**Driverless pallet stacker: product brief**

**Who needs it**
- Warehouse operators who run their own trucks, moving pallets from the floor to low racks among people on foot. Their fitters do the repairs, and standstill costs them money.

**Work**
- 1,000 kg at 600 mm from the fork heel, lifted to 1,600 mm.
- 12 full-height pallet moves an hour, 50 m out laden and 50 m back empty, for 8 hours on one charge.
- Main runs: at least 0.8 m/s empty and 0.5 m/s laden. Laden lift: at least 100 mm/s.

**Must fit**
- 800 x 1,200 mm pallets, entered from the 800 mm side: two openings 100 mm high and 227 mm wide, either side of a 145 mm block. No boards cross the floor.
- Existing charging docks: 24 V, 60 A, two brushes one above the other, 33 mm apart, centred 198 mm above the floor, on the right looking towards the forks.
- Navigation marks on the ceiling; nothing may be laid in the floor. Orders come by wireless LAN.

**Limits**
- 1,700 mm long and 1,000 mm wide; 2,200 mm high with the forks anywhere.
- Turning radius: 1,200 mm.
- Mass with batteries: 550 kg.

**Surroundings**
- Indoors, 5 to 40 °C. Smooth concrete with hollows and humps up to 5 mm; ramps up to 5%, to be driven and held laden.
- ISO 3691-4 for driverless trucks.

**Repair**
- Hand tools, and wear parts from the ordinary trade.
- No unit that is swapped in service weighs over 20 kg.

**Business**
- 150 trucks a year, at a build cost of at most €18,000 each.
- We cut, bend, machine, weld and paint in house. Regular suppliers offer castings, forgings, mouldings, gears, springs, rubber, electronics and hydraulics.

---

## A tonne ahead of a 550 kg truck

The load is 9.81 kN, 600 mm from the heel. Where the wheels stand decides everything else.

| Layout | At the brief's limits | Verdict |
|---|---|---|
| Counterbalanced | Forks of 1,105 leave 595 mm of body. Even with all its mass at the far end, balance takes 1,000 x 600 / 595, about 1,000 kg | Too heavy |
| Legs outside the pallet | 800 + 2 x 114 = 1,028 mm before any clearance | Too wide |
| Legs under the forks | Needs pallets open at the floor, which these are | Chosen |

I put the load rollers 730 mm behind the mast's front face. The load centre lies at 721 mm, so the rollers carry nearly all of it and no counterweight is needed.

## Fork and leg share 100 mm of height

Lowered, the fork top is at 90 mm and the leg top at 78. A solid tine would have 12 mm at most: 2.94 kN m on 180 x 12 gives about 680 MPa. So the fork is a channel that drops over the leg. It is 180 x 56 in 4.76 mm plate, with two 12.7 mm ribs beside the leg. Bending at the heel is 2.94 kN m / 24,100 mm³ = 122 MPa, well inside S355's yield.

Each leg is an 88.9 x 47.6 box with 11.1 mm walls. A roller carries 5.2 kN, so the leg sees about 5.2 kN x 730 mm / 27,800 mm³ = 137 MPa at the chassis. At 96 lifts a day, fatigue of the welds there and at the heel must still be worked out. The 80 mm polyurethane rollers are rated at 800 kg.

## Lifting 1,510 mm under a 2,200 mm limit

A fixed mast of 1,958 mm fits, so a telescopic one would only add cost. A ram lifting the forks directly would stand over 3,000 mm high when extended. Two plungers with chains over their heads need half the stroke, and the highest point, a chain guard, reaches 1,988 mm. One ram in the middle would stand in the drive wheel's well; two stand on the legs.

- **Pressure:** payload and an 84 kg carriage put 5.3 kN in each chain and 10.6 kN on each 35 mm plunger, or 111 bar. The pack gives 140.
- **Speed:** 7 l/min through 1,924 mm², doubled by the chains, gives 121 mm/s; I count on 115.
- **Mast rollers:** 9.81 kN x 656 mm / 293 mm, shared by two sides, is 11 kN a roller; the carriage's own weight makes it about 11.5. Their static rating is 57 kN.
- **Falling load:** a regulator holds lowering to 9 l/min, 156 mm/s at the forks. A burst valve in each cylinder shuts at 12 l/min.

## One wheel drives, steers and brakes

Two driven wheels steering by speed difference would need swivelling load rollers under the pallet, and a second full-size traction motor, gearbox and brake, where steering takes only a 400 W motor. The cost aim settles it: one steered wheel on the midline. At 90° the truck turns about its roller line, and the bumper's corner sweeps 927 + 150 = 1,077 mm.

| Axis | Needed | Given |
|---|---|---|
| Traction | 5% ramp and 2% rolling: 0.07 x 1,450 x 9.81 x 0.115 = 115 N m | 3.8 x 40 x 0.9 = 137 N m; 75 rpm is 0.9 m/s |
| Brake | 82 N m on 5% | 3 x 40 = 120 N m |
| Steering on the spot | About 0.6 x 3.5 kN x 75 mm / 4 = 40 N m | 45 x 5 x 0.9 = 200 N m |

The traction motor stands still on the steering axis and drives down through the slewing bearing, so no cable twists. That crossed roller bearing has a static rating of 76.8 kN, against a wheel load estimated at 3.5 kN. Sprung castors either side steady the truck; their 8 mm of droop and 18 mm of rise cover the floor and a worn tread. From below, a finger could reach the mesh of pinion and ring gear, so a fixed cover of bent 1.9 mm sheet under the drive plate closes it off, with no gap over 8 mm.

## Stopping before people

A safety relay sets speed from fork height, oil pressure and steering angle. Empty at 0.9 m/s and 1.2 m/s², a stop takes 338 mm plus 45 mm of delay, inside the scanner's 600 mm field. Laden at 0.6 m/s and 0.5 m/s² it takes 390 mm. At the dock, 0.1 m/s takes 22 mm and the bumper gives 30. On the level, no set deceleration exceeds what the brake alone gives, so a power failure lengthens no stop. Laden down a 5% ramp, with the motor's inertia counted as 180 kg, the brake keeps only (120 - 82) / 0.115 / 1,630 = 0.20 m/s², or 0.9 m from 0.6 m/s, which a 600 mm field would miss by 0.3 m. Above 0.4 m/s the laden field is therefore 1,200 mm long: 0.9 m, 0.03 m of delay and 0.1 m for the scanner's error make 1.03 m. Rolling drag is left out; even 1% adds 16 N m, more than the 12 N m that a brake 10% weak would lose. In tight aisles a 1,500 mm warning field holds the laden truck to 0.4 m/s, where 600 mm is enough: 0.4 + 0.02 + 0.1 = 0.52 m.

## Power and moving leads

Two 12.8 V, 150 Ah LiFePO4 batteries hold 3,840 Wh. Twelve 13 s lifts an hour at 130 A average 145 W; rolling at 2% and 60% efficiency takes 104 W, electronics about 100 W: 2,800 Wh in 8 hours. Lead-acid would add some 80 kg and use up the mass limit. Two 15 kg blocks also meet the 20 kg rule; one 24 V block would not.

The fork sensors' lead runs over a pulley on the left ram, so it follows the carriage at the chain's rate. A sprung sleeve takes up the difference. Steel conduits protect its branches inside the forks. Hoses run only from pack to tee to the two cylinders, and none of them moves.

## Making 150 a year

This volume does not pay for pressing tools or casting patterns, so nearly everything starts as sheet or bar.

| Pieces | Material | Process, and what it asks |
|---|---|---|
| Chassis, carriage, forks | S355, S235 plate | Laser, some bent, welded; stock thicknesses |
| Mast rails, legs | S355 channel and box | Sawn; square ends |
| Roller cheeks, drive seat bars | S355 | Reamed after welding, so distortion does not matter |
| Drive plate | S355 | Milled in one set-up, bearing seat true to the motor's pilot |
| Yokes | S355 | Milled from bar |
| Sheaves; axles and chain anchors | C45; 42CrMo4 | Turned, anchor eyes milled; fits cut in one chucking |
| Ring gear, pinion | 42CrMo4 | Turned and hobbed |
| Hood, panel, top housing | Mostly DC01 sheet | Laser, bent where needed |
| Hood cap | ABS | Vacuum formed: one cheap tool, drafted recesses |
| Mast guard's pane and sill | Polycarbonate | Routed flat |
| Bumper | S235 square tube | Two equal bends |
| Battery pads | EPDM | Die cut |

Motors, wheel gearbox, cylinders, power pack, wheels, bearings, sensors and drives are bought. They are catalogue types that the operator can reorder.

## Assembly, and getting back in

1. Weld and coat the chassis with its mast, and the carriage.
2. Fit load rollers and castors, then the drive unit on its dowelled plate, with the gear cover already on.
3. Fit the cylinders; shim the mast rollers, lower the carriage in from above and fit the end stops.
4. Fit rod heads and chains; then hydraulics, batteries and the electrical plate.
5. Fit the scanner and bumper, the hood wired on the bench, the mast guard and the top housing.

For service, six screws and one plug free the whole hood. Each battery then lifts over its tray's lip and comes out forwards, once its leads and one strap screw are off.

## Check against the brief

The model that follows still lacks the fork-side scanners. They, a check of the ring gear's open teeth, the mast track, weld fatigue and the costing hold up its release.

| Target | Verdict |
|---|---|
| 1,000 kg at 600 mm, to 1,600 mm | Lift force and height met by calculation, at 111 of 140 bar. Weld fatigue and the mast track stay open; load test to come |
| Pallet openings | Met: forks 90 mm high when lowered, 180 mm wide, with 10 mm free above, 27 beside the block and 19 outside |
| Length, width, height | Met: 1,526, 882 and 1,988 mm, of 1,700, 1,000 and 2,200 |
| Turning radius | Met: 1,077 of 1,200 mm |
| Mass | Met: 450 kg design mass. Adding up the pieces gives nearer 490, so the first truck must be weighed |
| Travel speed | Met panel first with forks low: 0.9 and 0.6 m/s. Missed forks first, where it is 0.3, and laden in tight aisles, where the warning field holds it to 0.4. So main runs must be routed panel first along clear ways, with room to turn at each end; the operator has yet to agree |
| Lift speed | Met: 115 mm/s, for 100 asked |
| 8 hours' duty | To be tested; 2,800 of 3,840 Wh. Runs, lift and lowering take 162 of the 300 s for each move |
| 5% ramp, 5 mm floor | Met by calculation, laden at 0.6 m/s downhill too, with the 1,200 mm scanner field; the stop downhill is to be tested |
| 5 to 40 °C | To be tested; a fan cools the electronics |
| Dock, ceiling marks, LAN | Met: side contacts on the right for 60 A, 33 mm apart and centred 198 mm up, upward camera, radio. Open: the operator must say whether the docks' charging voltage suits LiFePO4 |
| ISO 3691-4 | Not met while the fork side is unwatched and the ring gear's open teeth are unchecked; then to be tested |
| Repair | Met on weight: the heaviest swapped unit is the 18 kg power pack, with its oil drained. Hand-tool work to be tried |
| €18,000 | Not costed; parts and hours must be priced before release. Fixed mast, single drive wheel, catalogue units and tool-free metalwork serve it |

Weak spots, of which I accept all but the unwatched fork side, the ring gear's open teeth and the mast track:
- There is no scanner on the fork side, hence the slow speed there. Slow forks can still injure, so safety scanners must cover the full width of truck and load; where they can see past a pallet must still be found, and they add cost. With a raised load the truck creeps at 0.15 m/s.
- If power fails with the forks raised and empty, the brake can briefly unload the rollers; the same 0.15 m/s keeps that harmless, as it lifts the centre of mass by 1.1 mm, of the 10 that would tip the truck.
- Outside the gear cover, a finger can still reach the ring gear's other teeth inside the skirt. The gearbox swings below them, so whether they can trap a finger must still be checked.
- Contact pressure in the mast track is estimated at 730 MPa, but S355 starts to yield there at about 1.7 x 355 = 600 MPa. The rails need a steel with a yield of at least 430 MPa, and track wear needs watching.
- The small load rollers cannot climb sharp steps when laden.

design.py (build123d, millimetres) builds the pieces and their assembly, and ends with product, the parts list, where each made piece names the folder of its shop programs. Its other words: bodies: what moves as one, the first standing still; joins: how the copies of a body hold; joints: a tree, each at 0 in the pose drawn; stops: copies that meet at the end of a range; couples: gears, screws, belts and cables; rolls: how it runs on the floor; springs: their two ends; cables: drawn only; order: each copy with the way it comes from, and how far; show: about six seconds of the product at work; along: threaded on before the wire is fixed; carries: the load of its use; yearly: how many are made in a year; spec: the ratings, loads, sizes and flows of such a product; drives: what moves each axis; tools: tool points with their payload; unit: two parts of one bought reducer or screw. Part 1 of 6:

FILE: design.py
"""Driverless pallet stacker: 1,000 kg at 600 mm, 1,600 mm lift, one steered drive wheel.

The panel faces -y, the forks point to +y; y = 0 is the front face of the mast rails.
Plates of the two weldments and the large covers have the truck's origin; all else has its own.
"""

import math
from functools import cache
from math import acos, asin, atan2, cos, degrees, hypot, radians, sin, tan

from build123d import *


# stock sheet and plate
T2, T3, T5, T6, T8, T13, T16, T19 = 1.9, 3.04, 4.76, 6.35, 7.94, 12.7, 15.88, 19.05
CLEAR = {3: 3.4, 4: 4.5, 5: 5.5, 6: 6.6, 8: 9, 10: 11, 12: 13.5}  # clearance holes for screws
PITCH = {3: 0.5, 4: 0.7, 5: 0.8, 6: 1, 8: 1.25, 10: 1.5, 12: 1.75, 20: 2.5}
CLINCH = {4: (5.4, 7.9), 5: (6.4, 8.7)}  # hole and body of self-clinching nuts
SIDES = (1, -1)  # right, left
BASE = (Align.CENTER, Align.CENTER, Align.MIN)
CUT = Mode.SUBTRACT

# ---------------------------------------------------------------- main sizes
GROUND = 30  # ground clearance
RAIL_X, RAIL_DEEP, RAIL_FLANGE, RAIL_WALL, RAIL_TOP = 415, 107.95, 41.275, 14.287, 1958
RAIL_MID = RAIL_DEEP / 2
SKIRT_Y, SKIRT_CORNER, SKIRT_TOP, SKIRT_R = -213, (328, -148), 270, 10
ROLLER_Y, ROLLER_D, ROLLER_W = 730, 80, 80
FORK_X, FORK_W, FORK_H, FORK_TOP = 190, 180, 56, 805
LEG_X, LEG_W, LEG_H, LEG_WALL, LEG_TOP, LEG_END = FORK_X, 88.9, 47.625, 11.112, 78, 570
LEG_START = SKIRT_Y + T6  # the legs run through the chassis to the skirt
FORK_SEAM, FORK_TIP, TIP_W, TIP_H = 1114, 1226, 104, 48
FORK_LOW, FORK_HIGH = 90, 1610  # fork top at the two stops; the limit switch ends the lift at 1,600
LIFT = (FORK_LOW - FORK_TOP, FORK_HIGH - FORK_TOP)
RAM_X, RAM_Y, SHEAVE_Z, SHEAVE_TURN = 225, 46, 1515, 20
DRIVE_Y, WHEEL_D, WHEEL_W = -74, 230, 75
CASTOR_X, CASTOR_Y = 318, -100
HEAD_X, HEAD_Y, HEAD_CORNER, HEAD_REAR, HEAD_LOW, HEAD_TOP = RAIL_X + 2, -247, 119, -48, 1826, 1938


# ---------------------------------------------------------------- sketch and feature helpers
def both_sides(half):
    """A path from the left rear round the front to the right rear, from its right half."""
    return [(-x, y) for x, y in half[::-1]] + half


def beside(path, gap):
    """The path moved to its left by gap."""
    ways = [(Vector(*b) - Vector(*a)).normalized() for a, b in zip(path, path[1:])]
    lefts = [Vector(-w.Y, w.X) for w in ways]
    moved = [Vector(*p) + (a + b) * (gap / (1 + a.dot(b))) for p, a, b in zip(path, lefts[:1] + lefts, lefts + lefts[-1:])]
    return [(p.X, p.Y) for p in moved]


def outline(points):
    """The corners of a polygon, anticlockwise."""
    area = sum(a[0] * b[1] - a[1] * b[0] for a, b in zip(points, points[1:] + points[:1]))
    return points if area > 0 else points[::-1]


def corners(sketch, points):
    return [v for v in sketch.vertices() if any(hypot(v.X - x, v.Y - y) < 1e-4 for x, y in points)]


def bent(path, thick, radius):
    """Section of a bent sheet that lies to the left of the path, with this inside radius."""
    other = beside(path, thick)
    left = [(b[0] - a[0]) * (c[1] - b[1]) > (b[1] - a[1]) * (c[0] - b[0]) for a, b, c in zip(path, path[1:], path[2:])]
    with BuildSketch() as section:
        Polygon(*outline(path + other[::-1]), align=None)
        fillet(corners(section, [q if turn else p for p, q, turn in zip(path[1:], other[1:], left)]), radius)
        fillet(corners(section, [p if turn else q for p, q, turn in zip(path[1:], other[1:], left)]), radius + thick)
    return section.sketch


def front(y):
    """Sketch plane across the truck at y: x and z, facing the front."""
    return Plane.XZ.offset(-y)


def circles(d, points, mode=CUT):
    with Locations(*points):
        Circle(d / 2, mode=mode)


def window(x0, x1, y0, y1, radius, mode=CUT):
    with Locations(((x0 + x1) / 2, (y0 + y1) / 2)):
        RectangleRounded(abs(x1 - x0), abs(y1 - y0), radius, mode=mode)


def block(x0, x1, y0, y1, z0, z1, mode=Mode.ADD):
    with Locations(((x0 + x1) / 2, (y0 + y1) / 2, (z0 + z1) / 2)):
        Box(abs(x1 - x0), abs(y1 - y0), abs(z1 - z0), mode=mode)


def at(point, way=(0, 0, 1), across=None):
    """A place whose z axis points that way."""
    return Location(Plane(point, x_dir=across, z_dir=way))


def rounds(d, length, points, way=(0, 0, 1), mode=Mode.ADD):
    """Round bosses, or with mode=CUT holes, that start at the points."""
    with Locations(*[at(p, way) for p in points]):
        Cylinder(d / 2, length, align=BASE, mode=mode)


def turned(profile):
    """Half section (radius, z), to revolve about z."""
    with BuildSketch(Plane.XZ) as half:
        Polygon(*outline(profile), align=None)
    return half.sketch


def ring_of(d, angles, centre=(0, 0)):
    return [(centre[0] + d / 2 * cos(radians(a)), centre[1] + d / 2 * sin(radians(a))) for a in angles]


def grid(w, h, centre=(0, 0)):
    return [(centre[0] + i * w / 2, centre[1] + k * h / 2) for i in SIDES for k in SIDES]


UP, DOWN, RIGHT, LEFT, BACK, FORE = (0, 0, 1), (0, 0, -1), (1, 0, 0), (-1, 0, 0), (0, 1, 0), (0, -1, 0)


# ---------------------------------------------------------------- chassis and mast weldment
SKIRT_PATH = both_sides([(SKIRT_CORNER[0], SKIRT_Y), (RAIL_X, SKIRT_CORNER[1]), (RAIL_X, 0)])
SKIRT_IN = beside(SKIRT_PATH, T6)
RIM_Z, RIM_FRONT, RIM_SIDE = SKIRT_TOP - T5, 16, 30
CHEEK_X = 168
PLATE_Z, PLATE_X, PLATE_FRONT, PLATE_REAR = 318, 218, -194, 45  # the drive plate
SEAT_Z = PLATE_Z - T19
PLATE_SCREWS, PLATE_DOWEL, DOWEL_D, DOWEL_L = [(200, y) for y in (-172, -102, -32)], (200, -137), 8, 36
BULKHEAD_X, BULKHEAD_TOP, ARCH_TOP = 400, 1010, 345
BULKHEAD = -T8  # its front face
CASTOR_H, CASTOR_HOLES, CASTOR_TUBE = 128, (80, 60), 52
CASTOR_SHIMS = 3  # one comes out for each 3 that the drive tread wears
DECK_Z = CASTOR_H + CASTOR_SHIMS * T3
BOX_Z, BOX_HOLES, BOX_NOTCH = 227, [(380, -45), (227, -184)], (5, 34)
FOOT_X, FOOT_DEEP, SPIGOT_D = (184, 262), 80, 20
CROSS_Z, CLAMP_Z, CLAMP_SPAN = (990, 1091), 1046, 84
SHELF_X, SHELF_DEEP = 190, 46
TIE_X, TIE_Z, TIE_BENDS, TIE_CRANK = 400, (1828, 1903), (338, 238), 20  # cranked forward, clear of the rod heads
STOP_Z, STOP_D, STOP_L = 1936, 25, 16
EAR_Z = 1890
EAR_SCREWS = ring_of(48, (90, 210, 330), (RAIL_MID, EAR_Z)) + [(RAIL_MID, EAR_Z)]
POST_Z, POST_Y, POST_FLANGE, POST_TAB, POST_THREAD = (1042, 1742), -45, 38, 26, 14
POST_SCREWS = [(RAIL_WALL / 2, POST_Z[0] + POST_TAB / 2), (RAIL_WALL / 2, POST_Z[1] - POST_TAB / 2)]
LUG_W, LUG_L, LUG_HOLE, COVER_SCREW_Z = 36, 30, 12, (385, 690)
CHAIN_R, CHAIN_PITCH, CHAIN_LINKS = 54, 12.7, 85  # leaf chain BL444
FIXED_ANCHOR, MOVING_ANCHOR = ring_of(2 * CHAIN_R, (180 + SHEAVE_TURN, SHEAVE_TURN), (RAM_X, RAM_Y))
LIMIT_X, LIMIT_Z = -356, (345, 1889)  # they see the left side plate: forks under 0.4 m, and at the top
LIMIT_GAP = 2  # from their faces to that plate's edge
ZERO_Z = 254

# what is screwed to the skirt
BUMPER_Z, BUMPER_SCREW_Y = 50, (-18, -50, -82)
STAY_X, STAY_D = 66, 9.525
STAY_SLOT = (25, 10.5)  # the stays float sideways, so one corner of the bumper can go home alone
CHARGE_AT, CHARGE_SIZE, CHARGE_PITCH = (-70, 198), (120, 84, 8), 33
STRIP_SIZE, STRIP_RAMP = (104, 14, 4), 20  # the dock's brushes ride up the ramps
CHARGE_SCREWS, CHARGE_SINK = (96, 70), (10.2, 4.5)  # 6.7 beside the brushes' tracks, and 5.7 under the contact faces
SCANNER_Z, SCANNER_SIZE, SCANNER_SCREWS, SCANNER_LEAD = 94, (106, 56, 50), 88, (65, 104)
EDGE_LEAD, DECK_HOLE, CHEEK_HOLE = (-112, BUMPER_Z + 50), (386, -112), (-180, 175)
LINK_Z, LINK_WINDOW, LINK_SCREWS = 201, (86, 22), [(s * 60, 172) for s in SIDES]
LINK_DEEP = 9  # the steered gearbox passes 7 behind it

# what is screwed to the bulkhead
BATTERY_SIZE, PAD_T, TRAY_Z = (260, 168, 215), 5, (352, 625)
BATTERY_AT = (205, BULKHEAD - T3 - PAD_T - BATTERY_SIZE[1] / 2)
TRAY_SCREWS, STRAP_SCREW, STRAP_GAP = [(x, 28) for x in (-95, 0, 95)], 22, 5.5
STRAP_Z = T3 + BATTERY_SIZE[2] + STRAP_GAP  # over the tray's underside
PACK_AT, PACK_SCREWS = (-290, -95, 400), grid(140, 34, (0, 30))
TEE_AT, TEE_SCREWS = (-120, 620), [(s * 30, 8) for s in SIDES]
GAUGE_PORT, PRESSURE_SENSOR_L = (0, 18, 18), 54
WIRE_AT, WIRE_SCREWS = (308, 110), [(0, s * 46) for s in SIDES]
BOARD_PLATE_SCREWS = [(-360, 685), (40, 685), (-300, 945), (40, 945), (354, 945)]
PLUG_AT, PLUG_SIZE = (-6, 640), (100, 44, 36, 4)
ISOLATOR_AT, ISOLATOR_SIZE = (280, 305), (60, 44, 30, 4)
LEAD_Z, BUS_HOLE_X, FAN_HOLE_X, HARNESS_HOLE_X, FORK_HOLE_X, ENCODER_HOLE = 978, 305, 110, -15, -130, (WIRE_AT[0], 200)
PRESSURE_HOLE = (172, 868)
LEAD_HOLES = [(x, LEAD_Z) for x in (BUS_HOLE_X, FAN_HOLE_X, HARNESS_HOLE_X, FORK_HOLE_X)] + [ENCODER_HOLE, PRESSURE_HOLE]
FAN_AT, FAN_W, FAN_T, FAN_BORE, FAN_HOLES = (FAN_HOLE_X, 885), 92, 25, 88, 82.5
GUIDE_X, GUIDE_Y, GUIDE_SCREWS = (-135, -45), 29, (-108, -72)
GLAND_AT, GLAND_D, GLAND_H, GLAND_LAND, TONGUE_W = (-163, 72), 10, 15, 9, 28  # the fork lead's line, in the plane of the left rod head's cable pulley
TENSION_Z = 940  # underside of the lug that carries its tensioner


@cache
def make_mast_rail_right():
    with BuildPart() as rail:
        with BuildSketch(Plane.XY.offset(GROUND)):
            with Locations((RAIL_X, RAIL_MID)):
                Rectangle(RAIL_FLANGE, RAIL_DEEP, align=(Align.MAX, Align.CENTER))
            with Locations((RAIL_X - RAIL_WALL, RAIL_MID)):
                Rectangle(RAIL_FLANGE, RAIL_DEEP - 2 * RAIL_WALL, align=(Align.MAX, Align.CENTER), mode=CUT)
        extrude(amount=RAIL_TOP - GROUND)
        with BuildSketch(Plane.YZ.offset(RAIL_X)):
            circles(8, EAR_SCREWS, Mode.ADD)
            circles(10, [(RAIL_MID, STOP_Z)], Mode.ADD)
        extrude(amount=-RAIL_WALL, mode=CUT)
        rounds(6, POST_THREAD, [(RAIL_X, y, z) for y, z in POST_SCREWS], LEFT, CUT)
    return rail.part


@cache
def make_mast_rail_left():
    return mirror(make_mast_rail_right(), Plane.YZ)


@cache
def make_bulkhead():
    arch, leg, wide = CHEEK_X + T13, LEG_X + LEG_W / 2, RAIL_X - T6
    half = [(PLATE_X + 4, ARCH_TOP), (PLATE_X + 4, SEAT_Z), (arch, SEAT_Z), (arch, LEG_TOP), (leg, LEG_TOP), (leg, GROUND), (wide, GROUND), (wide, RIM_Z), (BULKHEAD_X, RIM_Z), (BULKHEAD_X, BULKHEAD_TOP)]
    with BuildPart() as plate:
        with BuildSketch(front(0)) as flat:
            Polygon(*outline(both_sides(half)), align=None)
            fillet(corners(flat, [(s * (PLATE_X + 4), ARCH_TOP) for s in SIDES]), 6)
            circles(8, [(BATTERY_AT[0] + x, z + up) for z in TRAY_Z for x, up in TRAY_SCREWS] + [(PACK_AT[0] + x, PACK_AT[2] + up) for x, up in PACK_SCREWS])
            circles(6, [(BATTERY_AT[0], z + STRAP_Z + STRAP_SCREW) for z in TRAY_Z] + BOARD_PLATE_SCREWS)
            circles(6, [(TEE_AT[0] + x, TEE_AT[1] + up) for x, up in TEE_SCREWS] + [(WIRE_AT[0], WIRE_AT[1] + up) for _, up in WIRE_SCREWS])
            circles(4, [(x + s * (w / 2 + 6), z) for (x, z), (w, *_) in ((PLUG_AT, PLUG_SIZE), (ISOLATOR_AT, ISOLATOR_SIZE)) for s in SIDES])
            circles(12, [(LIMIT_X, LIMIT_Z[0])])  # M12 x 1
            circles(22, [TEE_AT])
            circles(FAN_BORE, [FAN_AT])
            circles(4, grid(FAN_HOLES, FAN_HOLES, FAN_AT))
            circles(14, LEAD_HOLES)
        extrude(amount=T8)
    return plate.part


@cache
def make_skirt():
    with BuildPart() as skirt:
        extrude(Plane.XY.offset(GROUND) * bent(SKIRT_PATH, T6, SKIRT_R), amount=RIM_Z - GROUND)
        with BuildSketch(front(SKIRT_Y)):
            with Locations((0, LINK_Z)):
                RectangleRounded(*LINK_WINDOW, 6)
            circles(CLEAR[4], LINK_SCREWS, Mode.ADD)
            circles(4, [(s * SCANNER_SCREWS / 2, SCANNER_Z) for s in SIDES], Mode.ADD)
            circles(12, [SCANNER_LEAD], Mode.ADD)
            with Locations(*[(s * STAY_X, BUMPER_Z) for s in SIDES]):
                SlotOverall(*STAY_SLOT)
        extrude(amount=-T6, mode=CUT)
        with BuildSketch(Plane.YZ.offset(RAIL_X)):
            with Locations(CHARGE_AT):
                RectangleRounded(56, 56, 8)
            circles(5, grid(*CHARGE_SCREWS, CHARGE_AT), Mode.ADD)
        extrude(amount=-T6, mode=CUT)
        for s in SIDES:
            rounds(5, T6, [(s * RAIL_X, y, BUMPER_Z) for y in BUMPER_SCREW_Y], (-s, 0, 0), CUT)
        rounds(5.5, T6, [(-RAIL_X, *EDGE_LEAD)], RIGHT, CUT)
    return skirt.part


@cache
def make_skirt_rim():
    inner = both_sides([(SKIRT_CORNER[0] - 10, SKIRT_Y + RIM_FRONT), (RAIL_X - RIM_SIDE, SKIRT_CORNER[1]), (RAIL_X - RIM_SIDE, BULKHEAD), (BULKHEAD_X + 0.5, BULKHEAD), (BULKHEAD_X + 0.5, 0)])
    with BuildPart() as rim:
        with BuildSketch(Plane.XY.offset(RIM_Z)) as flat:
            Polygon(*outline(SKIRT_PATH + inner[::-1]), align=None)
            fillet(corners(flat, SKIRT_PATH[1:-1]), SKIRT_R + T6)
        extrude(amount=T5)
    return rim.part


@cache
def make_cheek():
    nose, step = SKIRT_Y + T6, SKIRT_Y + RIM_FRONT + 1
    with BuildPart() as cheek:
        with BuildSketch(Plane.YZ):
            Polygon((nose, LEG_TOP), (0, LEG_TOP), (0, SEAT_Z), (step, SEAT_Z), (step, RIM_Z), (nose, RIM_Z), align=None)
            circles(18, [(DRIVE_Y, ZERO_Z)])  # M18 x 1
            circles(30, [CHEEK_HOLE])
        extrude(amount=T13)
    return cheek.part


@cache
def make_seat_bar():
    with BuildPart() as bar:
        with BuildSketch():
            window(-(PLATE_X - CHEEK_X) / 2, (PLATE_X - CHEEK_X) / 2, PLATE_FRONT, PLATE_SCREWS[1][1] * 2 - PLATE_FRONT, 3, Mode.ADD)
            circles(10, [(x - (PLATE_X + CHEEK_X) / 2, y) for x, y in PLATE_SCREWS])
            circles(DOWEL_D, [(PLATE_DOWEL[0] - (PLATE_X + CHEEK_X) / 2, PLATE_DOWEL[1])])
        extrude(amount=T19)
    return bar.part


def side_bay():
    """The room between cheek, skirt and bulkhead, seen from above."""
    (x0, y0), (x1, y1) = SKIRT_IN[3:5]
    with BuildSketch() as bay:
        Polygon((CHEEK_X + T13, y0), (x0, y0), (x1, y1), (x1, BULKHEAD), (CHEEK_X + T13, BULKHEAD), align=None)
        fillet(corners(bay, SKIRT_IN[3:5]), SKIRT_R + 4)
    return bay.sketch


@cache
def make_box_top():  # closes the box that carries the mast's moment to the leg
    with BuildPart() as top:
        with BuildSketch():
            add(side_bay())
            circles(138, [(-PACK_AT[0], PACK_AT[1])])  # round the oil tank
            circles(20, [DECK_HOLE, *BOX_HOLES])
            with Locations(*[(RAIL_X - T6, CHARGE_AT[0] + s * CHARGE_SCREWS[0] / 2) for s in SIDES]):
                RectangleRounded(*BOX_NOTCH, 2, mode=CUT)  # the seam stops short of the collector's screws
        extrude(amount=T13)
    return top.part


@cache
def make_deck():
    with BuildPart() as deck:
        with BuildSketch():
            add(side_bay())
            circles(8, grid(*CASTOR_HOLES, (CASTOR_X, CASTOR_Y)))
            circles(CASTOR_TUBE + 1, [(CASTOR_X, CASTOR_Y)])
            circles(20, [DECK_HOLE])
        extrude(amount=T13)
    return deck.part


@cache
def make_castor_shim():
    with BuildPart() as shim:
        with BuildSketch():
            RectangleRounded(SWIVEL_CASTOR_PLATE_PL, SWIVEL_CASTOR_PLATE_PW, 8)
            circles(CLEAR[8], grid(*CASTOR_HOLES))
            Circle(CASTOR_TUBE / 2 + 0.5, mode=CUT)
        extrude(amount=T3)
    return shim.part


@cache
def make_leg():
    with BuildPart() as leg:
        with BuildSketch(front(LEG_START)):
            RectangleRounded(LEG_W, LEG_H, LEG_WALL)
            Rectangle(LEG_W - 2 * LEG_WALL, LEG_H - 2 * LEG_WALL, mode=CUT)
        extrude(amount=LEG_START - LEG_END)
    return leg.part


NOSE_START, NOSE_BEND, NOSE_L, NOSE_H, NOSE_MITRE = 513, 782, 28.575, 57.15, 45
NOSE_Z, SPARE_HOLES, AXLE_D = (19, 19 + NOSE_H), (630, 680), 20


@cache
def make_roller_cheek():
    with BuildPart() as cheek:
        with BuildSketch(Plane.YZ.offset(LEG_W / 2)):
            Polygon((NOSE_START, LEG_TOP - LEG_H), (LEG_END - 20, LEG_TOP - LEG_H), (SPARE_HOLES[0], NOSE_Z[0]), (NOSE_BEND, NOSE_Z[0]), (NOSE_BEND, NOSE_Z[1]), (NOSE_START, NOSE_Z[1]), align=None)
            circles(AXLE_D, [(ROLLER_Y, ROLLER_D / 2)])
            circles(AXLE_D - 1, [(y, ROLLER_D / 2) for y in SPARE_HOLES])  # pilot holes for tandem rollers
        extrude(amount=T13)
    return cheek.part


@cache
def make_leg_nose():
    """A mitred bar across the ends of the two cheeks."""
    with BuildPart() as nose:
        with BuildSketch():
            Trapezoid(LEG_W + 2 * T13, NOSE_L, 90 - NOSE_MITRE)
        extrude(amount=NOSE_H / 2, both=True)
    return nose.part


@cache
def make_cylinder_foot():
    with BuildPart() as foot:
        with BuildSketch():
            window(FOOT_X[0] - RAM_X, FOOT_X[1] - RAM_X, -RAM_Y, FOOT_DEEP - RAM_Y, 3, Mode.ADD)
            Circle(SPIGOT_D / 2 + 0.25, mode=CUT)
        extrude(amount=T13)
    return foot.part


@cache
def make_cross_member():
    with BuildPart() as plate:
        with BuildSketch(front(T8)):
            with Locations((0, CROSS_Z[0])):
                Rectangle(2 * (RAIL_X - RAIL_FLANGE), CROSS_Z[1] - CROSS_Z[0], align=(Align.CENTER, Align.MIN))
            circles(CLEAR[10], [(s * RAM_X + k * CLAMP_SPAN / 2, CLAMP_Z) for s in SIDES for k in SIDES])
        extrude(amount=T8)
    return plate.part


@cache
def make_anchor_shelf():
    x, y = GLAND_AT
    with BuildPart() as shelf:
        with BuildSketch(Plane.XY.offset(CROSS_Z[1] - T13)):
            window(-SHELF_X, SHELF_X, T8, SHELF_DEEP, 3, Mode.ADD)
            window(x - TONGUE_W / 2, x + TONGUE_W / 2, T8, y + GLAND_LAND, 6, Mode.ADD)  # tongue for the fork lead's guide bush
            circles(12, [(s * FIXED_ANCHOR[0], FIXED_ANCHOR[1]) for s in SIDES])
            circles(GLAND_D, [GLAND_AT])  # M10 x 1
            circles(5, [(x, GUIDE_Y) for x in GUIDE_SCREWS])
            circles(14, [(HARNESS_HOLE_X, GUIDE_Y)])
        extrude(amount=T13)
    return shelf.part


@cache
def make_top_tie():
    path = both_sides([(TIE_BENDS[1], -TIE_CRANK), (TIE_BENDS[0], 0), (TIE_X, 0)])[::-1]
    with BuildPart() as tie:
        extrude(Plane.XY.offset(TIE_Z[0]) * bent(path, T8, 2 * T8), amount=TIE_Z[1] - TIE_Z[0])
        rounds(12, T8, [(LIMIT_X, 0, LIMIT_Z[1])], FORE, CUT)  # M12 x 1
    return tie.part


@cache
def make_cover_lug():
    with BuildPart() as lug:
        with BuildSketch():
            window(-LUG_W / 2, LUG_W / 2, -LUG_L, 0, 2, Mode.ADD)
            circles(6, [(0, -LUG_HOLE)])
        extrude(amount=T6)
    return lug.part


STOP_PROFILE = [(5.1, 0), (STOP_D / 2 - 0.5, 0), (STOP_D / 2, 0.5), (STOP_D / 2, STOP_L - 0.5), (STOP_D / 2 - 0.5, STOP_L), (5.1, STOP_L)]


@cache
def make_end_stop():
    with BuildPart() as stop:
        revolve(turned(STOP_PROFILE), Axis.Z)
    return stop.part


# ---------------------------------------------------------------- load rollers
B6204, B6205 = (20, 47, 14, 28.6), (25, 52, 15, 33.6)  # bore, outside, width, inner ring
AXLE_GRIP = LEG_W + 2 * T13 + 1.5  # room for the tube's and the plates' tolerance, and for the coat
ROLLER_GAP, ROLLER_RECESS = (LEG_W - ROLLER_W) / 2 - 0.65, 4


def axle_profile(d, grip, head_d, head_h, groove_d):
    """A headed pin with a press land under its head, which is z = 0, and a DIN 471 groove."""
    r, land, end = (d - 0.02) / 2, (d + 0.06) / 2, grip + 1.3 + 2.4
    return [(0, -head_h), (head_d / 2 - 0.5, -head_h), (head_d / 2, 0.5 - head_h), (head_d / 2, 0), (land, 0), (land, 8), (r, 9), (r, grip), (groove_d / 2, grip), (groove_d / 2, grip + 1.3), (r, grip + 1.3), (r, end - 0.6), (r - 0.6, end), (0, end)]


def spacer_profile(bore, d, length):
    return [(bore / 2, 0), (d / 2, 0), (d / 2, length - 0.3), (d / 2 - 0.3, length), (bore / 2, length)]


ROLLER_AXLE = axle_profile(AXLE_D, AXLE_GRIP, 25, 2, 19)
# a thread guard: it sits in the mouth of the roller's bore, and its boss bears on the inner ring
ROLLER_SPACER = [(AXLE_D / 2 + 0.25, 0), (13.5, 0), (13.5, 1), (B6204[1] / 2 - 0.6, 1), (B6204[1] / 2 - 0.3, 1.3), (B6204[1] / 2 - 0.3, ROLLER_RECESS + ROLLER_GAP), (AXLE_D / 2 + 0.25, ROLLER_RECESS + ROLLER_GAP)]


@cache
def make_roller_axle():
    with BuildPart() as axle:
        revolve(turned(ROLLER_AXLE), Axis.Z)
    return axle.part


@cache
def make_roller_spacer():
    with BuildPart() as spacer:
        revolve(turned(ROLLER_SPACER), Axis.Z)
    return spacer.part


@cache
def make_load_roller_core():
    with BuildPart() as core:
        Cylinder(29, ROLLER_W)
        Cylinder(20, ROLLER_W, mode=CUT)
        for s in SIDES:
            rounds(B6204[1] - 0.012, B6204[2] + ROLLER_RECESS, [(0, 0, s * ROLLER_W / 2)], (0, 0, -s), CUT)
    return core.part


@cache
def make_load_roller_tyre():
    with BuildPart() as tyre:
        Cylinder(ROLLER_D / 2, ROLLER_W)
        fillet(tyre.edges().filter_by(GeomType.CIRCLE), 3)
        Cylinder(29, ROLLER_W, mode=CUT)
    return tyre.part


# ---------------------------------------------------------------- carriage and forks
MAST_ROLLER_D, MAST_ROLLER_W, MAST_ROLLER_H, STUB_D, STUB_DEEP, STUB_THREAD = 78.3, 23, 36.5, 45, 11, 24
# None to eight shims under each stub take up 3 either way of the two weldments, and leave 0.5 between side roller and web
ROLLER_SHIM_T, ROLLER_SHIMS = 0.76, 4
STUB_END = ROLLER_SHIMS * ROLLER_SHIM_T - STUB_DEEP
STUB_PIN_AT, STUB_PIN_D, STUB_PIN_L = 15, 6, 20  # a dowel keeps the side roller's axis level
FACE_Y, FACE_X, FACE_TOP, CARRIAGE_LOW = 86, RAIL_X - RAIL_WALL - MAST_ROLLER_H - T16 - 0.5, 1050, FORK_TOP - FORK_H
HEEL, HEEL_X, HEEL_TOP = FACE_Y + T16 + T19, 88, 900
SIDE_Y, SIDE_TOP, SIDE_CORNER, LEAD_IN = (12, 124), 1108, 15, 0.5
# the rollers stand 293 apart: 11.5 kN on each at the rated load
MAST_ROLLER_Z = (786, STOP_Z - STOP_D / 2 - MAST_ROLLER_D / 2 - LIFT[1])
FORK_R, RIB_END = 9, 1040
RIB_TAPER, RIB_LOW = (HEEL + 350, 850), 18  # lowered, the ribs stay above the ends of the load rollers' axles
RIB_IN = FORK_W / 2 - T5 - FORK_R - T13  # ribs, from the fork's middle
NOTCH_TOP = LEG_TOP - LIFT[0]  # here the lowered carriage rests on the legs
CONDUIT_D, CONDUIT_WALL, CONDUIT_END, CONDUIT_LEAN = 7.938, 1, 1090, 57  # it lies in the fork's bend, between its side and the rib
CONDUIT_X, CONDUIT_Z = ring_of(2 * FORK_R - CONDUIT_D, [90 - CONDUIT_LEAN], (FORK_W / 2 - T5 - FORK_R, -T5 - FORK_R))[0]
LEAD_X, LEAD_HOLE_Z, LEAD_HOLE_D = FORK_X - CONDUIT_X, FORK_TOP + CONDUIT_Z, 8
ANCHOR_LUG_Z, WIRE_Y = 915, 66
ANCHOR_LUG_CORNER, ANCHOR_LUG_R = (RAM_X + 35, 48), 16  # it passes the cylinder's port boss with room for the weldments' tolerance
LEAD_SLOT, JUNCTION_AT, LEAD_CLIP_Z = (-238, 990), (-238, 955), 850
PALLET_SENSOR_AT, PALLET_SENSOR_L = (0, HEEL - 5, FORK_TOP + 12), 38  # between the forks, it sees the edge of the pallet's deck


def leg_notch(s):
    window(s * FORK_X - RIB_IN, s * FORK_X + RIB_IN, CARRIAGE_LOW - 10, NOTCH_TOP, 6)


@cache
def make_carriage_plate():
    with BuildPart() as plate:
        with BuildSketch(front(FACE_Y + T16)):
            Polygon(*outline(both_sides([(FACE_X, CARRIAGE_LOW), (FACE_X, FACE_TOP)])), align=None)
            for s in SIDES:
                leg_notch(s)
            window(12 - HEEL_X, HEEL_X - 12, 840, 975, 25)
            window(LEAD_SLOT[0] - 10, LEAD_SLOT[0] + 10, LEAD_SLOT[1], FACE_TOP + 10, 8)  # for the fork sensors' lead
            circles(LEAD_HOLE_D, [(s * LEAD_X, LEAD_HOLE_Z) for s in SIDES])
            circles(18, [PALLET_SENSOR_AT[::2]])  # M18 x 1
        extrude(amount=T16)
        rounds(4, T16, [(JUNCTION_AT[0] + s * 31, FACE_Y, JUNCTION_AT[1]) for s in SIDES], BACK, CUT)
    return plate.part


@cache
def make_heel_plate():  # welded all round, it carries the fork's moment to the side plate
    with BuildPart() as plate:
        with BuildSketch(front(0)) as flat:
            Polygon((HEEL_X, CARRIAGE_LOW), (FACE_X, CARRIAGE_LOW), (FACE_X, HEEL_TOP), (HEEL_X, HEEL_TOP), align=None)
            fillet(corners(flat, [(HEEL_X, HEEL_TOP)]), 25)
            leg_notch(1)
            circles(LEAD_HOLE_D, [(LEAD_X, LEAD_HOLE_Z)])
        extrude(amount=T19)
    return plate.part


@cache
def make_side_plate_right():
    (y0, y1), seats = SIDE_Y, [at((FACE_X + T16, RAIL_MID, z), RIGHT) for z in MAST_ROLLER_Z]
    rounded = [(y0, CARRIAGE_LOW), (y1, CARRIAGE_LOW), (y1, SIDE_TOP)]
    with BuildPart() as plate:
        with BuildSketch(Plane.YZ.offset(FACE_X)) as flat:
            Polygon(*rounded, (y0 + SIDE_CORNER, SIDE_TOP), (y0, SIDE_TOP - SIDE_CORNER), align=None)  # the cut corner trips the limit switch
            fillet(corners(flat, rounded), 12)
        extrude(amount=T16)
        with Locations(*seats):
            CounterBoreHole(CLEAR[12] / 2, STUB_D / 2, STUB_DEEP, T16)
        chamfer(plate.edges().filter_by(GeomType.CIRCLE).filter_by(lambda e: abs(e.radius - STUB_D / 2) < 0.01).group_by(Axis.X)[-1], LEAD_IN)
        rounds(STUB_PIN_D, T16, [(FACE_X, RAIL_MID, z + STUB_PIN_AT) for z in MAST_ROLLER_Z], RIGHT, CUT)
    return plate.part


@cache
def make_side_plate_left():
    return mirror(make_side_plate_right(), Plane.YZ)


@cache
def make_anchor_lug():
    x, y = ANCHOR_LUG_CORNER
    with BuildPart() as lug:
        with BuildSketch() as flat:
            Polygon((x, y), (FACE_X, y), (FACE_X, FACE_Y), (x, FACE_Y), align=None)
            fillet(corners(flat, [ANCHOR_LUG_CORNER]), ANCHOR_LUG_R)
            circles(CLEAR[12], [MOVING_ANCHOR])
            circles(5.5, [(WIRE_AT[0], WIRE_Y)])
        extrude(amount=T16)
    return lug.part


@cache
def make_fork():
    with BuildPart() as fork:
        section = bent([(FORK_W / 2, -FORK_H), (FORK_W / 2, 0), (-FORK_W / 2, 0), (-FORK_W / 2, -FORK_H)], T5, FORK_R)
        extrude(front(FORK_SEAM) * section, amount=FORK_SEAM - HEEL)
    return fork.part


@cache
def make_fork_rib():
    with BuildPart() as rib:
        with BuildSketch(Plane.YZ.offset(-T13 / 2)):
            Polygon((HEEL, -FORK_H), (RIB_TAPER[0], -FORK_H), (RIB_TAPER[1], -T5 - RIB_LOW), (RIB_END, -T5 - RIB_LOW), (RIB_END, -T5), (HEEL, -T5), align=None)
        extrude(amount=T13)
    return rib.part


@cache
def make_lead_conduit():
    with BuildPart() as conduit:
        with BuildSketch(front(CONDUIT_END)):
            Circle(CONDUIT_D / 2)
            Circle(CONDUIT_D / 2 - CONDUIT_WALL, mode=CUT)
        extrude(amount=CONDUIT_END - HEEL)
    return conduit.part


TIP_PATH = [(FORK_W / 2, FORK_SEAM), (TIP_W / 2, FORK_TIP), (-TIP_W / 2, FORK_TIP), (-FORK_W / 2, FORK_SEAM)]
TIP_SENSOR_Z = -28


@cache
def make_tip_plate():
    with BuildPart() as plate:
        with BuildSketch(Plane.XY.offset(-T5)) as flat:
            Polygon(*TIP_PATH, align=None)
            fillet(corners(flat, TIP_PATH[1:3]), FORK_R + T5)
        extrude(amount=T5)
    return plate.part


@cache
def make_tip_band():
    way = (Vector(*TIP_PATH[1]) - Vector(*TIP_PATH[0])).normalized()
    start = Vector(*TIP_PATH[0]) + way * (T5 * -way.X / way.Y)  # its inner corner meets the fork
    path = [(start.X, start.Y), *TIP_PATH[1:3], (-start.X, start.Y)]
    with BuildPart() as band:
        extrude(Plane.XY.offset(-TIP_H - 4) * bent(path, T5, FORK_R), amount=TIP_H + 4 - T5)
        rounds(18, T5, [(0, FORK_TIP, TIP_SENSOR_Z)], FORE, CUT)  # M18 x 1
    return band.part


@cache
def make_mast_roller_stub():
    """Combined mast bearing: its stub carries the side roller."""
    top, collar = MAST_ROLLER_H - 3, STUB_END + STUB_DEEP + 0.5
    with BuildPart() as stub:
        revolve(turned([(0, STUB_END), (STUB_D / 2 - 1, STUB_END), (STUB_D / 2 - 0.01, STUB_END + 1), (STUB_D / 2 - 0.01, collar), (27, collar), (27, top - MAST_ROLLER_W - 0.1), (22.5, top - MAST_ROLLER_W - 0.1),
                        (22.5, top - 3), (25, top - 3), (25, top), (0, top)]), Axis.Z)
        rounds(18, 14, [(0, -7, MAST_ROLLER_H - 9)], BACK)
        rounds(12, STUB_THREAD, [(0, 0, STUB_END)], UP, CUT)
        rounds(STUB_PIN_D + 0.1, STUB_PIN_L - 3, [(STUB_PIN_AT, 0, STUB_END)], UP, CUT)
    return stub.part


@cache
def make_roller_shim():
    with BuildPart() as shim:
        with BuildSketch():
            Circle(STUB_D / 2 - 0.5)
            Circle(CLEAR[12] / 2, mode=CUT)
            circles(CLEAR[STUB_PIN_D], [(STUB_PIN_AT, 0)])
        extrude(amount=ROLLER_SHIM_T)
    return shim.part


@cache
def make_mast_roller_ring():
    r, top = MAST_ROLLER_D / 2, MAST_ROLLER_H - 3
    low = top - MAST_ROLLER_W
    with BuildPart() as ring:
        revolve(turned([(22.55, low), (r - 1.5, low), (r, low + 1.5), (r, top - 1.5), (r - 1.5, top), (25.2, top), (25.2, top - 3.1), (22.55, top - 3.1)]), Axis.Z)
    return ring.part


# ---------------------------------------------------------------- rams, sheaves and chain anchors
BARREL_D, BARREL_TOP, ROD_D, PORT_X, PORT_Z = 57, 1068, 35, 31, 385
BORE_TOP, BLEED_DOWN = BARREL_TOP - 50, 6
G14, G14_PITCH, PORT_DEEP, VALVE_ELBOW = 13.157, 1.337, 8, (28, 26)  # G1/4 ports
FOOT_TOP = LEG_TOP + T13
YOKE_W, YOKE_T, YOKE_Z, YOKE_GAP, YOKE_FLOOR, YOKE_R, YOKE_ROUND = 44.45, 57.15, (-83, 45), 40, -63, 7.5, 12
GUARD_TOP, GUARD_SCREWS, FLAP_X, FLAP_W, FLAP_DROP = 70, [(s * 12, 33) for s in SIDES], 26, 44, 32
GUARD_SIDE = [(32, 0), (42, 24), (42, 36), (20, GUARD_TOP - 10), (20, GUARD_TOP)]
SHEAVE_D, TREAD_D, SHEAVE_W, TREAD_W = 116, 96, 38, 24
PIN_HEAD, PIN_THREAD, YOKE_LOCK_Z = 9, 19, -73
SHEAVE_SEAT = B6205[1] - 0.012  # N7
ANCHOR_THREAD, ANCHOR_D, ANCHOR_FLOOR, ANCHOR_PIN, ANCHOR_PIN_D = 85, 22, 10, 18, 5.2
ANCHOR_R = 6  # about the pin, as on an ISO 4347 clevis for LH0844 (BL444): the next link's plates, 12.07 deep, pass it at 0.66
ANCHOR_H = ANCHOR_PIN + ANCHOR_R
ANCHOR_SLOT, ANCHOR_SLOT_Y = 4.8, 4.3  # two slots take the inner plates of a BL444 leaf chain
CHAIN_PIN_D, CHAIN_PIN_L, SPLIT_PIN_D, SPLIT_PIN_AT = 5.09, 27, 1.6, ANCHOR_D + 1.5  # the chain maker's connecting pin
PULLEY_D, PULLEY_R, PULLEY_W, PULLEY_RIM = 72, 30, 15.6, 3.8
KEEPER_GAP, KEEPER_W, KEEPER_HUB, KEEPER_ANGLES = 1.5, 24, 50, (25, 155)  # two tabs shut the pulley's groove
# The fork lead is clamped in a sprung sleeve with a slack loop under it. The sleeve takes in 20 and pays out 45, more than the chain anchor's take-up
TAKE_IN, PAY_OUT = 20, 45
TENSION_D, TENSION_WIRE, TENSION_COILS, TENSION_FREE, TENSION_L = 16.5, 1.4, 16, 111, 79  # 9 N taken in, 23 N as fitted, 55 N paid out
SLEEVE_D, SLEEVE_BORE, SLEEVE_STOP, SLEEVE_FLANGE, SLEEVE_THREAD = 12, 6.5, 13.4, (19, 16), 8
SLEEVE_CLIP = TENSION_L + T13 + TAKE_IN  # DIN 471 groove, 11.5 x 1.1

SHEAVE_PROFILE = [(23, -SHEAVE_W / 2), (SHEAVE_D / 2 - 1, -SHEAVE_W / 2), (SHEAVE_D / 2, 1 - SHEAVE_W / 2), (SHEAVE_D / 2, -TREAD_W / 2), (TREAD_D / 2, -TREAD_W / 2), (TREAD_D / 2, TREAD_W / 2),
                  (SHEAVE_D / 2, TREAD_W / 2), (SHEAVE_D / 2, SHEAVE_W / 2 - 1), (SHEAVE_D / 2 - 1, SHEAVE_W / 2), (SHEAVE_SEAT / 2 + 0.5, SHEAVE_W / 2), (SHEAVE_SEAT / 2, SHEAVE_W / 2 - 0.5),
                  (SHEAVE_SEAT / 2, B6205[2] + 2.15), (27.5, B6205[2] + 2.15), (27.5, B6205[2]), (SHEAVE_SEAT / 2, B6205[2]), (SHEAVE_SEAT / 2, -B6205[2]), (23, -B6205[2])]  # DIN 472 groove
SHEAVE_AXLE = axle_profile(B6205[0], YOKE_T + 0.2, 31, PIN_HEAD, 23.9)
SHEAVE_SPACER = spacer_profile(B6205[0] + 0.4, 31.5, YOKE_GAP / 2 - B6205[2] - 0.1)
ANCHOR_PROFILE = [(0, -ANCHOR_THREAD), (4.8, -ANCHOR_THREAD), (6, 1.2 - ANCHOR_THREAD), (6, -4), (4.7, -4), (4.7, 0), (ANCHOR_D / 2, 0), (ANCHOR_D / 2, ANCHOR_H - 1), (ANCHOR_D / 2 - 1, ANCHOR_H), (0, ANCHOR_H)]
PULLEY_PROFILE = [(5.1, 0), (PULLEY_D / 2, 0), (PULLEY_D / 2, PULLEY_RIM), (PULLEY_R - 3, PULLEY_RIM), (PULLEY_R - 3, PULLEY_W - PULLEY_RIM), (PULLEY_D / 2, PULLEY_W - PULLEY_RIM), (PULLEY_D / 2, PULLEY_W), (5.1, PULLEY_W)]
SLEEVE_PROFILE = [(0, -SLEEVE_FLANGE[1]), (SLEEVE_FLANGE[0] / 2, -SLEEVE_FLANGE[1]), (SLEEVE_FLANGE[0] / 2, 0), (SLEEVE_STOP / 2, 0), (SLEEVE_STOP / 2, TENSION_L - PAY_OUT), (SLEEVE_D / 2, TENSION_L - PAY_OUT),
                  (SLEEVE_D / 2, SLEEVE_CLIP), (5.75, SLEEVE_CLIP), (5.75, SLEEVE_CLIP + 1.1), (SLEEVE_D / 2, SLEEVE_CLIP + 1.1), (SLEEVE_D / 2, SLEEVE_CLIP + 3.5), (SLEEVE_D / 2 - 0.5, SLEEVE_CLIP + 4), (0, SLEEVE_CLIP + 4)]
PISTON_TOP = BORE_TOP - LIFT[1] / 2 - 2
PISTON_D, PISTON_L, FLUTE_D, FLUTES = 44.8, 30, 9, 8  # the plunger's guide piston seals nothing: the oil passes through its flutes


@cache
def make_cylinder_barrel():
    """Plunger cylinder with a base spigot, two clamp ears, a G1/4 port on either side and a bleed screw under the gland."""
    with BuildPart() as barrel:
        revolve(turned([(0, FOOT_TOP - 10), (SPIGOT_D / 2 - 1, FOOT_TOP - 10), (SPIGOT_D / 2, FOOT_TOP - 9), (SPIGOT_D / 2, FOOT_TOP), (BARREL_D / 2, FOOT_TOP), (BARREL_D / 2, BARREL_TOP - 3), (BARREL_D / 2 - 3, BARREL_TOP), (0, BARREL_TOP)]), Axis.Z)
        block(-CLAMP_SPAN / 2 - 11, CLAMP_SPAN / 2 + 11, T8 - RAM_Y, T8 + 12 - RAM_Y, CLAMP_Z - 10, CLAMP_Z + 10)
        rounds(24, 2 * PORT_X, [(-PORT_X, 0, PORT_Z)], RIGHT)
        with BuildSketch(Plane.XZ):
            with Locations((0, BORE_TOP - BLEED_DOWN)):
                RegularPolygon(5, 6, major_radius=False)
        extrude(amount=BARREL_D / 2 + 6)
        rounds(45, BORE_TOP - FOOT_TOP - 22, [(0, 0, FOOT_TOP + 22)], UP, CUT)
        rounds(G14, 2 * PORT_X, [(-PORT_X, 0, PORT_Z)], RIGHT, CUT)
        rounds(ROD_D + 0.1, 51, [(0, 0, BARREL_TOP)], DOWN, CUT)
        rounds(10, 12, [(s * CLAMP_SPAN / 2, T8 - RAM_Y, CLAMP_Z) for s in SIDES], BACK, CUT)
    return barrel.part


@cache
def make_burst_valve():
    """It screws into the cylinder's port, down z; the hose's elbow points along y."""
    out, up = VALVE_ELBOW
    with BuildPart() as valve:
        with BuildSketch():
            RegularPolygon(19 / 2, 6, major_radius=False)
        extrude(amount=out + 10)
        rounds(G14, PORT_DEEP, [(0, 0, 0)], DOWN)
        rounds(15, up, [(0, 0, out)], BACK)
        rounds(7, out + PORT_DEEP + 4, [(0, 0, -PORT_DEEP)], UP, CUT)
        rounds(6, up, [(0, 0, out)], BACK, CUT)
    return valve.part


@cache
def make_port_plug():
    with BuildPart() as plug:
        rounds(G14, PORT_DEEP, [(0, 0, 0)], DOWN)
        with BuildSketch():
            RegularPolygon(3.5, 6, major_radius=False)
        extrude(amount=-4, mode=CUT)
    return plug.part


@cache
def make_cylinder_rod():
    top, low, r = SHEAVE_Z + YOKE_Z[0], FOOT_TOP + 24 - LIFT[0] / 2, ROD_D / 2
    with BuildPart() as rod:
        revolve(turned([(0, low), (r, low), (r, PISTON_TOP - PISTON_L), (PISTON_D / 2, PISTON_TOP - PISTON_L), (PISTON_D / 2, PISTON_TOP), (r, PISTON_TOP), (r, top), (10, top), (10, top + 17), (9, top + 18), (0, top + 18)]), Axis.Z)
        with BuildSketch(Plane.XY.offset(PISTON_TOP)):
            with PolarLocations(PISTON_D / 2, FLUTES):
                Circle(FLUTE_D / 2)
        extrude(amount=-PISTON_L, mode=CUT)
    return rod.part


@cache
def make_yoke():
    with BuildPart() as yoke:
        block(-YOKE_W / 2, YOKE_W / 2, -YOKE_T / 2, YOKE_T / 2, *YOKE_Z)
        fillet(yoke.edges().filter_by(Axis.X).group_by(Axis.Z)[0], YOKE_ROUND)
        with BuildSketch(Plane.YZ):
            window(-YOKE_GAP / 2, YOKE_GAP / 2, YOKE_FLOOR, YOKE_Z[1] + 20, YOKE_R, Mode.ADD)
        extrude(amount=YOKE_W, both=True, mode=CUT)
        with BuildSketch(Plane.XZ):
            Circle(B6205[0] / 2)
            circles(5, GUARD_SCREWS, Mode.ADD)
        extrude(amount=YOKE_T, both=True, mode=CUT)
        rounds(20, YOKE_FLOOR - YOKE_Z[0], [(0, 0, YOKE_Z[0])], UP, CUT)
        with Locations(at((0, YOKE_T / 2, 0), BACK)):
            CounterSinkHole(B6205[0] / 2, B6205[0] / 2 + LEAD_IN, 1, 90)
        rounds(6, YOKE_W / 2, [(0, 0, YOKE_LOCK_Z)], RIGHT, CUT)  # a set screw locks it on the rod
    return yoke.part

@cache
def make_chain_guard():
    y, low = YOKE_T / 2 + T3 + 0.05, GUARD_SIDE[0][1]
    flaps = both_sides([(FLAP_X, GUARD_TOP - T3), (FLAP_X + FLAP_DROP, GUARD_TOP - T3 - FLAP_DROP)])
    with BuildPart() as guard:
        extrude(Plane.YZ * bent([(y, low), (y, GUARD_TOP), (-y, GUARD_TOP), (-y, low)], T3, 6), amount=GUARD_SIDE[1][0], both=True)
        with BuildSketch(Plane.XZ):
            Polygon(*outline(both_sides(GUARD_SIDE)), align=None)
            circles(CLEAR[5], GUARD_SCREWS)
            Circle(18, mode=CUT)
        extrude(amount=YOKE_T, both=True, mode=Mode.INTERSECT)
        extrude(Plane.XZ * bent(flaps, T3, 6), amount=FLAP_W / 2, both=True)
    return guard.part


@cache
def make_sheave():
    with BuildPart() as sheave:
        revolve(turned(SHEAVE_PROFILE), Axis.Z)
    return sheave.part


@cache
def make_sheave_axle():
    with BuildPart() as axle:
        revolve(turned(SHEAVE_AXLE), Axis.Z)
        rounds(8, PIN_THREAD, [(0, 0, -PIN_HEAD)], UP, CUT)  # takes the cable pulley's screw
    return axle.part


@cache
def make_sheave_spacer():
    with BuildPart() as spacer:
        revolve(turned(SHEAVE_SPACER), Axis.Z)
    return spacer.part


@cache
def make_chain_anchor():
    with BuildPart() as anchor:
        revolve(turned(ANCHOR_PROFILE), Axis.Z)
        with BuildSketch(Plane.XZ):  # the eye: two flats and a round end
            with Locations((0, ANCHOR_FLOOR)):
                Rectangle(2 * ANCHOR_D, ANCHOR_H, align=(Align.CENTER, Align.MIN))
                SlotCenterToCenter(2 * (ANCHOR_PIN - ANCHOR_FLOOR), 2 * ANCHOR_R, rotation=90, mode=CUT)
        extrude(amount=ANCHOR_D, both=True, mode=CUT)
        with Locations(*[(0, s * ANCHOR_SLOT_Y, ANCHOR_FLOOR) for s in SIDES]):
            Box(2 * ANCHOR_D, ANCHOR_SLOT, ANCHOR_H, align=BASE, mode=CUT)
        rounds(ANCHOR_PIN_D, 2 * ANCHOR_D, [(0, -ANCHOR_D, ANCHOR_PIN)], BACK, CUT)
    return anchor.part


@cache
def make_chain_pin():
    with BuildPart() as pin:
        revolve(turned([(0, -CHAIN_PIN_L), (2, -CHAIN_PIN_L), (CHAIN_PIN_D / 2, 1 - CHAIN_PIN_L), (CHAIN_PIN_D / 2, 0), (4, 0), (4, 1), (3.4, 1.6), (0, 1.6)]), Axis.Z)
        rounds(SPLIT_PIN_D, 2 * CHAIN_PIN_D, [(0, -CHAIN_PIN_D, -SPLIT_PIN_AT)], BACK, CUT)
    return pin.part


@cache
def make_split_pin():
    """Its eye stands on z = 0, and its legs are bent apart behind the chain pin; square wire."""
    wire, back = 0.55, -CHAIN_PIN_D - 0.3
    with BuildPart() as pin:
        with BuildSketch(Plane.XZ):
            Polygon(*outline(both_sides([(0.01, back - 0.3), (3.8, back - 2.6), (3.8 + wire / 2, back - 2.6 + wire), (wire, back), (wire, 0.5)])), align=None)
            circles(2.8, [(0, 1.4)], Mode.ADD)
            circles(2.8 - 2 * wire, [(0, 1.4)])
        extrude(amount=wire, both=True)
    return pin.part


@cache
def make_lead_gland():
    with BuildPart() as gland:
        with BuildSketch():
            RegularPolygon(6, 6, major_radius=False)
        extrude(amount=12)
        revolve(turned([(0, -6), (GLAND_D / 2, -6), (GLAND_D / 2, 0), (5.8, 0), (5.8, 12), (4, GLAND_H), (0, GLAND_H)]), Axis.Z)
        Cylinder(2.5, 40, mode=CUT)
    return gland.part


@cache
def make_cable_pulley():
    with BuildPart() as pulley:
        revolve(turned(PULLEY_PROFILE), Axis.Z)
    return pulley.part


@cache
def make_lead_keeper():
    """It lies on the chain guard, under two of its screws; z runs along the pulley's axis and y is up."""
    reach, high = PULLEY_D / 2 + KEEPER_GAP + T2, PIN_HEAD - T3 + PULLEY_W
    tab = bent([(0, 0), (reach, 0), (reach, high)], T2, T2)
    with BuildPart() as keeper:
        with BuildSketch():
            Circle(KEEPER_HUB / 2)
            window(-GUARD_SCREWS[0][0] - 7, GUARD_SCREWS[0][0] + 7, 0, GUARD_SCREWS[0][1] + 7, 6, Mode.ADD)
            circles(CLEAR[5], GUARD_SCREWS)
        extrude(amount=T2)
        for angle in KEEPER_ANGLES:
            extrude(Rot(0, 0, angle) * (Plane.XZ * tab), amount=KEEPER_W / 2, both=True)
        rounds(33, T2, [(0, 0, 0)], UP, CUT)  # round the axle's head
    return keeper.part


@cache
def make_lead_bush():
    with BuildPart() as bush:
        with BuildSketch():
            RegularPolygon(7, 6, major_radius=False)
        extrude(amount=4)
        rounds(GLAND_D, T13, [(0, 0, 0)], DOWN)
        Hole(SLEEVE_BORE / 2)
        fillet(bush.edges().filter_by(GeomType.CIRCLE).group_by(SortBy.RADIUS)[0], 1)
    return bush.part


@cache
def make_tension_lug():
    with BuildPart() as lug:
        with BuildSketch():
            window(-TONGUE_W / 2, TONGUE_W / 2, -GLAND_AT[1], GLAND_LAND + 1, 3, Mode.ADD)
            Circle(SLEEVE_D / 2 + 0.2, mode=CUT)
        extrude(amount=T13)
    return lug.part


@cache
def make_tension_sleeve():
    with BuildPart() as sleeve:
        revolve(turned(SLEEVE_PROFILE), Axis.Z)
        with Locations((0, 0, SLEEVE_PROFILE[-1][1])):
            CounterSinkHole(SLEEVE_BORE / 2, SLEEVE_BORE / 2 + 1, counter_sink_angle=60)
        rounds(GLAND_D, SLEEVE_THREAD, [(0, 0, -SLEEVE_FLANGE[1])], UP, CUT)  # M10 x 1
        rounds(GLAND_D - 1, SLEEVE_THREAD + 3, [(0, 0, -SLEEVE_FLANGE[1])], UP, CUT)
    return sleeve.part


@cache
def make_tension_spring():
    return make_sleeve(TENSION_D - 2 * TENSION_WIRE, TENSION_D, TENSION_L)


@cache
def make_sleeve_circlip():
    lugs = [(s * 2.6, -7) for s in SIDES]
    with BuildPart() as ring:
        with BuildSketch():
            circles(14.9, [(0, 0.4)], Mode.ADD)
            circles(3.2, lugs, Mode.ADD)
            Circle(5.75, mode=CUT)
            Rectangle(2.2, 10, align=(Align.CENTER, Align.MAX), mode=CUT)
            circles(1.7, lugs)
        extrude(amount=1)
    return ring.part


GUIDE_H, GUIDE_W, GUIDE_HOLE = (42, 30), 30, 17


@cache
def make_cable_bracket():
    with BuildPart() as bracket:
        section = bent([(GUIDE_X[0], GUIDE_H[0]), (GUIDE_X[0], 0), (GUIDE_X[1], 0), (GUIDE_X[1], GUIDE_H[1])], T2, 2)
        extrude(Plane.XZ * section, amount=GUIDE_W / 2, both=True)
        rounds(CLEAR[5], T2, [(x, 0, 0) for x in GUIDE_SCREWS], UP, CUT)
        rounds(14, GUIDE_X[1] - GUIDE_X[0], [(GUIDE_X[0], 0, GUIDE_HOLE)], RIGHT, CUT)
    return bracket.part


# ---------------------------------------------------------------- drive unit, about the steering axis
MODULE, RING_TEETH, PINION_TEETH, BACKLASH = 2.5, 90, 18, 0.15
STEER_X = -MODULE * (RING_TEETH + PINION_TEETH) / 2
PLATE_TOP = PLATE_Z + T19
SLEW_D, SLEW_BORE, SLEW_H, SLEW_DEEP, SLEW_RELIEF = 210, 90, 25, 3, 160
SLEW_TOP, SLEW_SEAT = PLATE_Z + SLEW_DEEP, SLEW_D + 0.04  # H7, true to the motor's pilot
SLEW_OUTER, SLEW_INNER = ring_of(187, range(15, 360, 30)), ring_of(112, range(15, 360, 30))
RING_W, RING_LAND, RING_BORE, RING_SINK = 22, 2, 70, (14, 9)
RING_Z = SLEW_TOP - SLEW_H - RING_LAND - RING_W
CASING_H, CASING_SCREWS = 36, ring_of(170, (70, 110, 150, 210, 250, 290))
MOTOR_FLANGE, MOTOR_PILOT, MOTOR_L, MOTOR_SHAFT, MOTOR_SCREWS = 110, 95, 190, 19, ring_of(130, range(45, 360, 90))
MOTOR_STUB, SHAFT_KEY_L = 35, 14
# a jaw coupling of size 19 takes 0.2 of offset between motor and gearbox; their four pilots leave 0.1 at most
COUPLING_D, HUB_L, COUPLING_GAP, SPIDER_T, SPIDER_BORE, SPIDER_RING, JAWS = 40, 17, 16, 12, 18, 23, 3
COUPLING_Z = PLATE_TOP - MOTOR_STUB - COUPLING_GAP / 2
COUPLING_LOW = COUPLING_Z - COUPLING_GAP / 2 - HUB_L
HUB_SCREW_Z, KEY_TOP = -COUPLING_GAP / 2 - 5, MOTOR_SHAFT / 2 + 2.5
STEER_PILOT, STEER_SHAFT, STEER_SCREWS, PINION_W = 55, 20, grid(64, 64), 26
SEAT_NOTCH, SEAT_NOTCHES = 14, [(STEER_X + x, y) for x, y in STEER_SCREWS if x > 0]  # they keep two threads out of the bearing seat's wall
PINION_Z = RING_Z - 2
WHEEL_SCREWS, LAYSHAFT_X = ring_of(80, range(90, 450, 72)), 60
HELICAL, BEVEL = 5, 8  # the wheel gearbox's two stages
BRAKE_SCREWS, ENCODER_SCREWS = ring_of(72, (90, 210, 330)), ring_of(66, (0, 180))
WHEEL_GUARD_X, WHEEL_GUARD_Y, WHEEL_GUARD_LOW, WHEEL_GUARD_SCREWS = 172, 58, 85, [(s * 60, 30) for s in SIDES]
# from the pinion's axis and the drive plate's underside: 2 clear of the cheek, the gearbox and the ring gear's teeth, and 3 under the pinion's screw
GEAR_COVER_X, GEAR_COVER_Y, GEAR_COVER_DEEP, GEAR_COVER_TEETH, GEAR_COVER_SCREWS = (-31, 33), (30, 60), 61, 22, [(STEER_X, s * 48) for s in SIDES]

RING_PROFILE = [(RING_BORE / 2, 0), (MODULE * (RING_TEETH + 2) / 2, 0), (MODULE * (RING_TEETH + 2) / 2, RING_W), (67, RING_W), (67, RING_W + RING_LAND), (SLEW_BORE / 2 - 0.01, RING_W + RING_LAND),
                (SLEW_BORE / 2 - 0.01, RING_W + RING_LAND + 4), (SLEW_BORE / 2 - 1, RING_W + RING_LAND + 5), (RING_BORE / 2, RING_W + RING_LAND + 5)]
PINION_PROFILE = [(STEER_SHAFT / 2, 0), (MODULE * (PINION_TEETH + 2) / 2 - 1, 0), (MODULE * (PINION_TEETH + 2) / 2, 1), (MODULE * (PINION_TEETH + 2) / 2, PINION_W - 1), (MODULE * (PINION_TEETH + 2) / 2 - 1, PINION_W), (STEER_SHAFT / 2 + 0.5, PINION_W), (STEER_SHAFT / 2, PINION_W - 0.5)]
KEY_W, KEY_TO = 6, STEER_SHAFT / 2 + 2.8  # DIN 6885


def pilot_profile(d, length):
    """A motor's spigot, below z = 0: g6 in the plate's H7 bore, with a lead-in."""
    r = d / 2 - 0.02
    return [(0, 0), (r, 0), (r, 1 - length), (r - 1, -length), (0, -length)]
